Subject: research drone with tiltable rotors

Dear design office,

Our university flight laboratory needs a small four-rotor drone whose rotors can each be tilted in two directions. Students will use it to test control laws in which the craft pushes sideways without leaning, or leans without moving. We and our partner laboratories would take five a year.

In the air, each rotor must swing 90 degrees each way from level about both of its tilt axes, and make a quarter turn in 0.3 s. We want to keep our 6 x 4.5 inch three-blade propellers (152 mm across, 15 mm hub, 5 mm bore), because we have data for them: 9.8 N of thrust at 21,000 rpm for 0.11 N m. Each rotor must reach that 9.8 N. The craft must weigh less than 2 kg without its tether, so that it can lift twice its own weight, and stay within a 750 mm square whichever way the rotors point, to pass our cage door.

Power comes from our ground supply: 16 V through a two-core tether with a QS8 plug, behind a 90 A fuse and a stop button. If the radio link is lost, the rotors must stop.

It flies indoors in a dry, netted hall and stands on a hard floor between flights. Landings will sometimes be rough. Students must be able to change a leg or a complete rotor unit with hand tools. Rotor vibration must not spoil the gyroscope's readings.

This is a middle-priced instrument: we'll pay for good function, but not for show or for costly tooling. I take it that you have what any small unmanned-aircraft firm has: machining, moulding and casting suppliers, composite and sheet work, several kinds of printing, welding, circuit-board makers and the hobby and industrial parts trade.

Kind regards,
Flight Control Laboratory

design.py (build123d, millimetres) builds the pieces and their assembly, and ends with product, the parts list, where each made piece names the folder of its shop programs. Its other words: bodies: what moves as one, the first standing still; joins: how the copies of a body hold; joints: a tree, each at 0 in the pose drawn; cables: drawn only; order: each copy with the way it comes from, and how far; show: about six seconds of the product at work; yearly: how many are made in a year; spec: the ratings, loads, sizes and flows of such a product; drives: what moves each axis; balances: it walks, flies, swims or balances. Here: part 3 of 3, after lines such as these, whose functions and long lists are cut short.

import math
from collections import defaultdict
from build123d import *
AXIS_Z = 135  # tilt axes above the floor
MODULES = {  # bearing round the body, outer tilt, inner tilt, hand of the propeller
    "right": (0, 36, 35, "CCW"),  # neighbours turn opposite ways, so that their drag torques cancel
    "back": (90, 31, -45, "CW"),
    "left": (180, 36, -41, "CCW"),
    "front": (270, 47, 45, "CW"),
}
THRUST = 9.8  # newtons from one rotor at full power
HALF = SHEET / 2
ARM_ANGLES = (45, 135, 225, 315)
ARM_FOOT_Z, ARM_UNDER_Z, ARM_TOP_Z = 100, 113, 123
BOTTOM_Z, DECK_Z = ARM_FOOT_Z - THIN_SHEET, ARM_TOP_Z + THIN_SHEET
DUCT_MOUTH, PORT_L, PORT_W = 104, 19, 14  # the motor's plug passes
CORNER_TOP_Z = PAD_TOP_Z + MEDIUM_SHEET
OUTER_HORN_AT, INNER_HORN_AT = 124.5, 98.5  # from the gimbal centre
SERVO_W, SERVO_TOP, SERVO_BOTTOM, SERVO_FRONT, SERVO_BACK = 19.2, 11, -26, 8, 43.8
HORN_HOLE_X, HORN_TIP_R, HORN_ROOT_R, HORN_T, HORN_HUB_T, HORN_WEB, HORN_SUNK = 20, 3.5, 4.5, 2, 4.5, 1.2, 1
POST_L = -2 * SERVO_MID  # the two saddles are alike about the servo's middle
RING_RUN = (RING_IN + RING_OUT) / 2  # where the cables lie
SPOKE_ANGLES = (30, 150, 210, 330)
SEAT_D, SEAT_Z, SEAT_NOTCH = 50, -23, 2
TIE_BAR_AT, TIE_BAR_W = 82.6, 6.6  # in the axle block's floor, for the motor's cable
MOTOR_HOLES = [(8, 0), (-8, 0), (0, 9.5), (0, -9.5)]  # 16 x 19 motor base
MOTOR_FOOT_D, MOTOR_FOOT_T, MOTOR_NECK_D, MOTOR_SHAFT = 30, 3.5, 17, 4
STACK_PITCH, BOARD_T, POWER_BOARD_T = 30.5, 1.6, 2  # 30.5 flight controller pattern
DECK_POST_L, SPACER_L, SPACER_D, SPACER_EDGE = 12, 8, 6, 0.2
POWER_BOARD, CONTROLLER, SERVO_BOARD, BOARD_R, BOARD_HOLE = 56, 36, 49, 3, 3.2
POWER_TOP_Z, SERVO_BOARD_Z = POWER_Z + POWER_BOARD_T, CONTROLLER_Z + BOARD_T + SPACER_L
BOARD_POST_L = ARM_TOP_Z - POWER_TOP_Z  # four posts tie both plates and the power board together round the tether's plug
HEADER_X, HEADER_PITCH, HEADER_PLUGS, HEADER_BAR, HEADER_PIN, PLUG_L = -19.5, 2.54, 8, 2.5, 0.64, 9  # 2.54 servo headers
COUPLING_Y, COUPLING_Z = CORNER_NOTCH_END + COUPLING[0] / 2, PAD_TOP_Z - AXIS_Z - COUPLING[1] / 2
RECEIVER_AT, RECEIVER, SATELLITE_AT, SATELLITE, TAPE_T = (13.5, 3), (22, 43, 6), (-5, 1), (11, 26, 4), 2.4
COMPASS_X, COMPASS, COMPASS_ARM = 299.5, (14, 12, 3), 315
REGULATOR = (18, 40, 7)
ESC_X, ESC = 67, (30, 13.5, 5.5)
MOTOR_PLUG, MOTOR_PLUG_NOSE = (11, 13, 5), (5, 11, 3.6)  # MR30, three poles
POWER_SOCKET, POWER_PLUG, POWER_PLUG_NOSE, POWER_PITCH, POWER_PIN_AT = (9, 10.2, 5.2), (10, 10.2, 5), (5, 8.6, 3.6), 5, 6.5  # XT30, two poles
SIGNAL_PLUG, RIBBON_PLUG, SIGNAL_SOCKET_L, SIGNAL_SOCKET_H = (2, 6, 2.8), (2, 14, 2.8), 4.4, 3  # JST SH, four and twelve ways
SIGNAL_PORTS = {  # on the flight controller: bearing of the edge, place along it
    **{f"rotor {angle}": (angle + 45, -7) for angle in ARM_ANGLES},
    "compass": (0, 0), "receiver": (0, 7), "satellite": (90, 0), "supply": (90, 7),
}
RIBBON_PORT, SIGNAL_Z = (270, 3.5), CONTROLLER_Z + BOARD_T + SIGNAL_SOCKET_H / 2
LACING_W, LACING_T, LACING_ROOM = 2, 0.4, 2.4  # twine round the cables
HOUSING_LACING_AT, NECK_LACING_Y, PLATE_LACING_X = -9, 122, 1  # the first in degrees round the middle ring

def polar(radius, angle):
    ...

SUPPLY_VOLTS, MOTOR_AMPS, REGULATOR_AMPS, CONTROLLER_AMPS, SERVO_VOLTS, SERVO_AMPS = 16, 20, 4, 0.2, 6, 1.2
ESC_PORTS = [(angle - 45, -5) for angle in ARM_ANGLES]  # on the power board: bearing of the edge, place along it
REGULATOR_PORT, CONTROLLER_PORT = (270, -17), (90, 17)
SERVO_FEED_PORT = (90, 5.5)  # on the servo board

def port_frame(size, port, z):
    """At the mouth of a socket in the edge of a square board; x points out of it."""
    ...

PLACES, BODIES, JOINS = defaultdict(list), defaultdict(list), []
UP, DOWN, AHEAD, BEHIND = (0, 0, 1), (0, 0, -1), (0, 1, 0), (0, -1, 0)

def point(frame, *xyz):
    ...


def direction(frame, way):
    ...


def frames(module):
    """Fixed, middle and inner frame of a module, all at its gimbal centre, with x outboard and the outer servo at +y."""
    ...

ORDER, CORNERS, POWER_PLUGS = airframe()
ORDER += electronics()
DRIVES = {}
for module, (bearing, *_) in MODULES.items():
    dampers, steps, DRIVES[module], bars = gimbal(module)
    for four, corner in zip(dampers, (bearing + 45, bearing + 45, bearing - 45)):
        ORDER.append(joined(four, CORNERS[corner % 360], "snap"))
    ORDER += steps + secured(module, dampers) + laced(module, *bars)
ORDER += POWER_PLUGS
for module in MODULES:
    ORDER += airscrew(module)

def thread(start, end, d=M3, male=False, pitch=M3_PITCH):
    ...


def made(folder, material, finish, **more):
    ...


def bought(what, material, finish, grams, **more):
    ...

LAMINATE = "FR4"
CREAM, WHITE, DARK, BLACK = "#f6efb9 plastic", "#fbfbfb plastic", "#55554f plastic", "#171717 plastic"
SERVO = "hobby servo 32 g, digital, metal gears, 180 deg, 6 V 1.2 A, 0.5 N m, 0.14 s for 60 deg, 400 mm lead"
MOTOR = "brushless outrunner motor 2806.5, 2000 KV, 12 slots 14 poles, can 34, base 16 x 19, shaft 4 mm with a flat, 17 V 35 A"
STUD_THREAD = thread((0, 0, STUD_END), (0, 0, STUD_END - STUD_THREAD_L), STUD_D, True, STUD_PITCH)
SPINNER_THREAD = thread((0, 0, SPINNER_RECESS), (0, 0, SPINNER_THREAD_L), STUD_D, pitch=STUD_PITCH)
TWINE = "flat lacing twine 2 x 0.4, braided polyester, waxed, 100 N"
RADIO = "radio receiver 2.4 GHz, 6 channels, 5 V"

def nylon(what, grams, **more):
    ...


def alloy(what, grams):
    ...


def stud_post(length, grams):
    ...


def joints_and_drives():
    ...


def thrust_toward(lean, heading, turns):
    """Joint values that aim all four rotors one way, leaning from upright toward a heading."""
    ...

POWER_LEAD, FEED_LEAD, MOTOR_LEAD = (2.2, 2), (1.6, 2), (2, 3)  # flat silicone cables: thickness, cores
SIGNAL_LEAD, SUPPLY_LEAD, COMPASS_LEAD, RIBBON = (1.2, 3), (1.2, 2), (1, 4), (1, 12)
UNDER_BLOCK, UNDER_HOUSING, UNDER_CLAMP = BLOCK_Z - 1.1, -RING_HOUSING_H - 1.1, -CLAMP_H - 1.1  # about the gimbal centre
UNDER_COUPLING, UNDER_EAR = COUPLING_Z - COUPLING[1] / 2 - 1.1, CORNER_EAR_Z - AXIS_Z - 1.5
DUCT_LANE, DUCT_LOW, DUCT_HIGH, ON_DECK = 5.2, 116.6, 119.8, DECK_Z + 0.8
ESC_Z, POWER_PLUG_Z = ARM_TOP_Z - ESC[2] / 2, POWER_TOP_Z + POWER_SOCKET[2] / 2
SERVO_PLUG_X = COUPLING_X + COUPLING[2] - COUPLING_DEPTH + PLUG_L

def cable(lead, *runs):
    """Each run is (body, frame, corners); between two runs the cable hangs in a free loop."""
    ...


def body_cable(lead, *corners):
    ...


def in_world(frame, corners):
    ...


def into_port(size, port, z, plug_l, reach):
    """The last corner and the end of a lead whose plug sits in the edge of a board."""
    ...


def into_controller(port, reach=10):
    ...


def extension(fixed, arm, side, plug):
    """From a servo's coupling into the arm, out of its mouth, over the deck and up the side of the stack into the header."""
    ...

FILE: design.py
def module_cables(module, inner_plug, outer_plug):
    """The motor's loop past the inner pivot is 60 long from tie to tie, enough for a quarter turn each way, and would need over 70 to touch a blade.
    Those past the outer pivot are 90 long, and would need 135."""
    fixed, middle, inner = frames(module)
    bearing, world = MODULES[module][0], Location()
    ring, hoop = module + " middle ring", module + " inner ring"
    arm, next_arm = Rot(0, 0, bearing - 45), Rot(0, 0, bearing + 45)
    grommet_y, grommet_z = SERVO_BACK - 1, SERVO_TOP + 4.8
    round_ring = lambda angles, z: [(*polar(RING_RUN, a), z) for a in angles]
    to_neck = lambda side, x: [(27 * side, -106, UNDER_CLAMP), (x, -110, UNDER_CLAMP), (x, -NECK_LACING_Y - LACING_W / 2, UNDER_CLAMP)]

    spoke = [(*polar(r, SPOKE_ANGLES[-1]), z) for r, z in ((MOTOR_NECK_D / 2, -18.3), (37.8, -18.3), (69, -5.2))]
    duct = [(244, 0, AXIS_Z + UNDER_EAR), (228, 0, DUCT_LOW), (DUCT_MOUTH, 0, DUCT_LOW), (97, 0, ESC_Z), (ESC_X + ESC[0] / 2 + MOTOR_PLUG[0], 0, ESC_Z)]
    under_web = [(3, -150, -27), (16, -164, -27), (12, -COUPLING_Y, UNDER_COUPLING), (-8, -COUPLING_Y, UNDER_COUPLING), (-22, 2 - COUPLING_Y, UNDER_EAR)]
    motor = cable(
        MOTOR_LEAD,
        (hoop, inner, [*spoke, (73, 0, UNDER_BLOCK), (TIE_BAR_AT + LACING_W / 2, 0, UNDER_BLOCK)]),
        (ring, middle, [(100, 3, -21), (108, -3, -19.5), (109.8, -12, UNDER_HOUSING), *round_ring([-18], UNDER_HOUSING), *round_ring(range(-27, -70, -10), -HALF - 1.2), *to_neck(1, 1.8)]),
        ("frame", world, [*in_world(fixed, under_web), *in_world(arm, duct)]),
    )
    lead = [(-INNER_HORN_AT - grommet_y, 0, grommet_z), (-146.5, 0, grommet_z), (-143, -22, 4), (-130, -31, 2.4), (-105, -52, 2.4), (-100, -54.5, -2.4)]  # threaded through a bay of the lattice
    to_coupling = [(-1, -150, -24), (8, -158, -24), (22, -168, COUPLING_Z - 1), (20, -COUPLING_Y, COUPLING_Z), (SERVO_PLUG_X, -COUPLING_Y, COUPLING_Z)]
    inner_servo = cable(SIGNAL_LEAD, (ring, middle, [*lead, *round_ring(range(217, 250, 10), -HALF - 0.8), *to_neck(-1, -3)]), ("frame", fixed, to_coupling))
    lead = [(0, OUTER_HORN_AT + grommet_y, grommet_z), (0, 174, grommet_z), (24, 182, -6), (24, 182, COUPLING_Z), (16, COUPLING_Y, COUPLING_Z), (SERVO_PLUG_X, COUPLING_Y, COUPLING_Z)]
    outer_servo = cable(SIGNAL_LEAD, ("frame", fixed, lead))
    return [motor, inner_servo, outer_servo, extension(fixed, arm, -1, inner_plug), extension(fixed, next_arm, 1, outer_plug)]


def body_cables():
    cables, top = [], SERVO_BOARD_Z + BOARD_T
    for angle, port in zip(ARM_ANGLES, ESC_PORTS):  # the bow in the supply lead lets its plug be drawn
        arm = Rot(0, 0, angle)
        bow_out = in_world(arm, [(41.7, -27.6, POWER_PLUG_Z), (41.7, 0, ESC_Z), (ESC_X - ESC[0] / 2, 0, ESC_Z)])
        cables.append(body_cable(POWER_LEAD, *into_port(POWER_BOARD, port, POWER_PLUG_Z, POWER_PLUG[0], 11)[::-1], *bow_out))
        socket = SIGNAL_PORTS[f"rotor {angle}"]
        beside = point(port_frame(CONTROLLER, socket, SIGNAL_Z), 8, -14, 0)
        cables.append(body_cable(SIGNAL_LEAD, *in_world(arm, [(58, ESC[1] / 2, ESC_Z), (58, 14, ESC_Z)]), beside, *into_controller(socket, 6)))

    end, z = REGULATOR[1] / 2, DECK_Z + REGULATOR[2] / 2
    cables.append(body_cable(FEED_LEAD, (0, -end, z), (0, -46, z), *into_port(POWER_BOARD, REGULATOR_PORT, POWER_PLUG_Z, POWER_PLUG[0], 8)))
    cables.append(body_cable(FEED_LEAD, (0, end, z), (0, 41, z), *into_port(SERVO_BOARD, SERVO_FEED_PORT, top + POWER_SOCKET[2] / 2, POWER_PLUG[0], 6.5)))
    cables.append(body_cable(SUPPLY_LEAD, *into_port(POWER_BOARD, CONTROLLER_PORT, POWER_TOP_Z + SIGNAL_SOCKET_H / 2, -0.5, 6)[::-1], *into_controller(SIGNAL_PORTS["supply"], 13)))
    cables.append(body_cable(RIBBON, *into_port(SERVO_BOARD, RIBBON_PORT, top + SIGNAL_SOCKET_H / 2, -0.5, 4.5)[::-1], *into_controller(RIBBON_PORT, 8.5)))

    x, y, z = RECEIVER_AT[0] + RECEIVER[0] / 2, SIGNAL_PORTS["receiver"][1], top + TAPE_T + RECEIVER[2] / 2
    cables.append(body_cable(SIGNAL_LEAD, (x, y, z), (x + 5.5, y, z), *into_controller(SIGNAL_PORTS["receiver"])))
    y, z = SATELLITE_AT[1] + SATELLITE[1] / 2, top + TAPE_T + SATELLITE[2] + HEADER_PITCH
    cables.append(body_cable(SIGNAL_LEAD, (-3, y, z), (2.5, 30, z), (2.5, 30, SERVO_BOARD_Z), *into_controller(SIGNAL_PORTS["satellite"])))

    z, low = CORNER_TOP_Z + COMPASS[2] / 2, ARM_UNDER_Z - 1.2
    down_the_arm = [(COMPASS_X, -COMPASS[1] / 2, z), (COMPASS_X, -13, z), (COMPASS_X, -13, low), (275, -7.5, low), (249, -7.5, low), (243.5, 0, low + 1), (236, 0, DUCT_HIGH), (DUCT_MOUTH - 1, 0, DUCT_HIGH), (95, 0, ON_DECK), (50, 0, ON_DECK)]
    cables.append(body_cable(COMPASS_LEAD, *in_world(Rot(0, 0, COMPASS_ARM), down_the_arm), *into_controller(SIGNAL_PORTS["compass"])))
    return cables


PLUGS = {"right": (1, 6), "back": (7, 5), "left": (4, 3), "front": (2, 0)}  # of the inner and the outer servo
CABLES = body_cables() + [c for module, plugs in PLUGS.items() for c in module_cables(module, *plugs)]
JOINTS, DRIVE_LIST = joints_and_drives()

product = {
    "name": "Quadrotor with two-axis gimbal rotors",
    "yearly": 5,
    "pieces": {
        "Top plate": made("top_plate", LAMINATE, CREAM),
        "Bottom plate": made("bottom_plate", LAMINATE, CREAM),
        "Corner plate": made("corner_plate", LAMINATE, CREAM),
        "Servo wing": made("servo_wing", LAMINATE, CREAM),
        "Bearing plate": made("bearing_plate", LAMINATE, CREAM),
        "Middle half ring": made("middle_half_ring", LAMINATE, CREAM),
        "Hoop": made("hoop", LAMINATE, CREAM),
        "Spoke": made("spoke", LAMINATE, CREAM),
        "Motor seat": made("motor_seat", LAMINATE, CREAM),
        "Arm": made("arm", "PA12", DARK),
        "Leg": made("leg", "PA12", "#6e6e68 plastic"),
        "Saddle": made("saddle", "ABS", WHITE),
        "Horn clamp": made("horn_clamp", "ABS", WHITE),
        "Axle clamp": made("axle_clamp", "ABS", WHITE),
        "Clamp cap": made("clamp_cap", "ABS", WHITE),
        "Horn block": made("horn_block", "ABS", WHITE),
        "Axle block": made("axle_block", "ABS", WHITE),
        "Ring housing": made("ring_housing", "ABS", WHITE),
        "Ring housing cap": made("ring_housing_cap", "ABS", WHITE),
        "Plate housing": made("plate_housing", "ABS", WHITE),
        "Plate housing cap": made("plate_housing_cap", "ABS", WHITE),
        "Stub axle": made("stub_axle", "aluminium 6061-T6", "aluminium"),
        "Prop adapter": made("prop_adapter", "aluminium 6061-T6", "aluminium", threads=[STUD_THREAD]),
        "Spinner": made("spinner", "aluminium 6061-T6", "aluminium", threads=[SPINNER_THREAD]),
        "Left-hand adapter": made("left_hand_adapter", "aluminium 6061-T6", "aluminium", threads=[{**STUD_THREAD, "left": True}]),
        "Left-hand spinner": made("left_hand_spinner", "aluminium 6061-T6", "aluminium", threads=[{**SPINNER_THREAD, "left": True}]),
        "Power board": made("power_board", "FR4", "black plastic"),
        "Servo board": made("servo_board", "FR4", "#e8a820 plastic"),
        "Servo case": bought(SERVO, "pa6, glass-filled", "#33332f plastic", 31),
        "Servo output": bought(SERVO, "brass", "brass", 1, threads=[thread((0, HORN_WEB, 0), (0, HORN_WEB + 6.5, 0))]),
        "Horn": bought("servo horn 25T, double arm 47 mm, anodised aluminium", "aluminium", "#b000b0 paint", 3),
        "Motor base": bought(MOTOR, "aluminium", "#a3968c paint", 10, threads=[thread((x, y, SEAT_Z), (x, y, SEAT_Z + MOTOR_FOOT_T + 1)) for x, y in MOTOR_HOLES]),
        "Motor stator": bought(MOTOR, "copper on silicon steel", "copper", 16),
        "Motor bell": bought(MOTOR, "aluminium and steel", "#b3a59a paint", 19),
        "Propeller CCW": bought("propeller 6 x 4.5 inch, three blades, anticlockwise, bore 5", "PC", BLACK, 5),
        "Propeller CW": bought("propeller 6 x 4.5 inch, three blades, clockwise, bore 5", "PC", BLACK, 5),
        "Damper": bought("vibration damper ball 19 x 14, bore 8, for 10 mm holes in 2 to 3 mm plates", "silicone", "#77777a plastic", 2.2),
        "Bearing inner ring": {"bought": "BEARING 688", "grams": 1},
        "Bearing outer ring": {"bought": "BEARING 688", "grams": 2.5},
        "Washer": alloy("large or penny washer ISO7093 M3, 9 x 0.8, aluminium", 0.13),
        "Insert": {"bought": "INSERT M3x4"},
        "Long insert": {"bought": "INSERT M3x6"},
        "Standoff": nylon("hexagon standoff M3 x 15, female-female, 5.5 across flats, nylon", 0.4, threads=[thread((0, 0, 0), (0, 0, POST_L))]),
        "Board standoff": stud_post(BOARD_POST_L, 0.2),
        "Deck standoff": stud_post(DECK_POST_L, 0.35),
        "Spacer": nylon("round spacer M3 x 8, bore 3.2, outside 6, nylon", 0.18),
        "Screw M3x6": nylon("ISO7045 M3x6", 0.1),
        "Screw M3x8": nylon("ISO7045 M3x8", 0.12),
        "Screw M3x10": nylon("ISO7045 M3x10", 0.14),
        "Screw M3x12": nylon("ISO7045 M3x12", 0.15),
        "Button screw": nylon("ISO7380 M3x16", 0.17),
        # Tapping screws go in dry. Alloy screws and set screws take a plastic-safe cyanoacrylate threadlocker (Loctite 425) and no other kind,
        "Alloy screw M3x6": alloy("ISO7045 M3x6", 0.24),
        "Alloy screw M3x8": alloy("ISO7045 M3x8", 0.3),
        "Alloy screw M3x30": alloy("ISO7045 M3x30", 0.73),
        "Horn screw": {"bought": "TAPPING 2.2x8"},
        "Ear screw": {"bought": "TAPPING 2.2x9.5"},
        "Set screw": {"bought": "ISO4026 M3x4"},
        "Flight controller": bought("flight controller 36 x 36, 32 bit, 7 to 36 V in, own 5 V 2 A regulator, gyroscope, accelerometer, barometer, 12 PWM outputs at 333 Hz, JST SH sockets", "FR4", "#202020 plastic", 6),
        "Compass": bought("three-axis compass sensor module, I2C, 5 V, sleeved, with a 500 mm lead", "FR4", BLACK, 1),
        "Receiver": bought(RADIO, "ABS", "#ff8c1a plastic", 8),
        "Receiver pins": bought(RADIO, "PBT-GF30", BLACK, 0.5),
        "Second receiver": bought("satellite radio receiver 2.4 GHz, 5 V", "ABS", "#3a3a3a plastic", 2),
        "Tape pad": bought("self-adhesive hook-and-loop pad 10 x 20 x 2.4", "fabric", "#303030 plastic", 0.1),  # the receivers lift off, and free the stack's screws
        "Speed controller": bought("brushless speed controller 35 A, 10 to 35 V, with current sensor and limiter, sleeved, with an MR30 socket", "FR4", BLACK, 6),
        "Motor plug": bought("MR30 connector, three contacts, keyed, 30 A", "gilt brass in PA6", BLACK, 1.2),
        "Power socket": bought("XT30 board connector, right-angle, two contacts, keyed, 30 A", "gilt brass in PA6", BLACK, 1),
        "Power plug": bought("XT30 connector, two contacts, keyed, 30 A", "gilt brass in PA6", BLACK, 0.8),
        "Signal plug": bought("JST SH connector, four contacts, keyed, 1 A", "tinned bronze in PBT", "#e9e6dc plastic", 0.05),
        "Ribbon plug": bought("JST SH connector, twelve contacts, keyed, 1 A", "tinned bronze in PBT", "#e9e6dc plastic", 0.1),
        "Extension socket": bought("servo extension lead's latching connector, three contacts, 2.54 mm pitch, keyed, 3 A", "tinned brass in PBT", BLACK, 0.4),
        **{f"{bar} lacing": bought(TWINE, "fabric", "#efeadb plastic", 0.03, flexible=True) for bar in ("Spoke", "Block", "Housing", "Ring", "Wide ring", "Neck", "Plate")},
        "Safety tie": bought(TWINE, "fabric", "#efeadb plastic", 0.05, flexible=True),
        "Servo regulator": bought("switching regulator 8 to 36 V in, 6 V out, 10 A steady, 15 A peak, sleeved", "FR4", BLACK, 12),
        "Tether plug": bought("QS8 anti-spark DC power plug for a board, two 8 mm contacts, keyed, 110 A steady", "gilt brass in PA6", BLACK, 17),
        "Servo header": bought("pin header connector 3x8, 2.54 mm pitch, straight, 3 A a pin", "tinned brass in PBT", BLACK, 1.4),
        "Servo plug": bought("servo connector, three contacts, 2.54 mm pitch, keyed, 3 A", "tinned brass in PBT", BLACK, 0.3),
    },
    # Outer servos, wings, bearing plates and their housings float on the dampers, but count as frame
    "bodies": {"frame": BODIES["frame"], **{body: names for body, names in BODIES.items() if body != "frame"}},
    # "press" on an insert is heat-set on its knurl, and on a plug the grip of its contacts; "glue" is epoxy on the spokes,
    # and double-sided tape under speed controllers, regulator, compass, extension sockets and pads
    "joins": JOINS,
    "joints": JOINTS,
    "drives": DRIVE_LIST,
    "balances": True,

    # Rails. 16 V, 24 A in hover and 84 A at most: ground supply, tether, 110 A plug soldered into the power board. The 90 A fuse and the latching stop
    #   button with its contactor stand at the ground supply; the stop cuts this rail, and so all twelve drives. The board's 880 uF hold a cut of 84 A in
    #   3 uH of tether to 5 V; its suppressor clamps at 29 V, and all that hangs on the rail bears 35 V.
    # 6 V, 10 A: power board's 7 A fuse, XT30, regulator, 2 x 0.75 mm2, XT30, servo board. It feeds the servos alone, each through a resettable 1.5 A fuse.
    # 5 V, 0.4 A: power board's 1 A fuse, two-core lead, the flight controller's own regulator; it feeds the receivers and the compass.
    # Four rotor motors: power board's 25 A fuse, XT30, 2 x 1.5 mm2, a 35 A speed controller under the top plate, with a signal lead from PWM outputs 1 to 4;
    #   a flat 3 x 1 mm2 silicone cable on an MR30 plug runs through the arm, loops past both ball bearings and goes down a spoke. The speed controllers are set
    #   to 20 A from the supply and 78 % throttle at most, which is 9.8 N, and to let the rotors coast, so that they feed nothing back.
    # Eight servos, 1.2 A each, with their own driver and potentiometer: the lead, cut to length, plugs into a 400 mm extension under the corner plate, and that
    #   into the servo header; PWM outputs 5 to 12 come through the ribbon. An inner servo's lead loops past the outer ball bearing. There are no brakes.
    # Gyroscope, accelerometer and barometer are on the flight controller; the compass lies at the end of an arm, 300 from the main current. It and each receiver
    #   have a lead and a socket of their own, and loss of the receivers' signal stops the motors. The arming switch on the servo board reaches the controller
    #   by the ribbon; it is set before the supply is switched on, and the radio then starts the motors.
    "cables": CABLES,
    "order": ORDER,
    "show": [
        {"move": thrust_toward(0, 0, 3), "seconds": 1.5},
        {"move": thrust_toward(50, 0, 6), "seconds": 1.2},
        {"move": thrust_toward(50, 90, 9), "seconds": 1.2},
        {"move": thrust_toward(50, 225, 12), "seconds": 1.4},
        {"move": thrust_toward(0, 0, 15), "seconds": 1.2},
    ],
    "spec": {"size": [645, 637, 250], "grams": 1600, "volts": SUPPLY_VOLTS, "watts": SUPPLY_VOLTS * (len(MODULES) * MOTOR_AMPS + REGULATOR_AMPS), "loads": [
        {"on": DRIVES[module][2][0], "newtons": THRUST, "way": direction(frames(module)[2], UP), "at": point(frames(module)[2], 0, 0, SEAT_Z)} for module in MODULES
    ]},
}
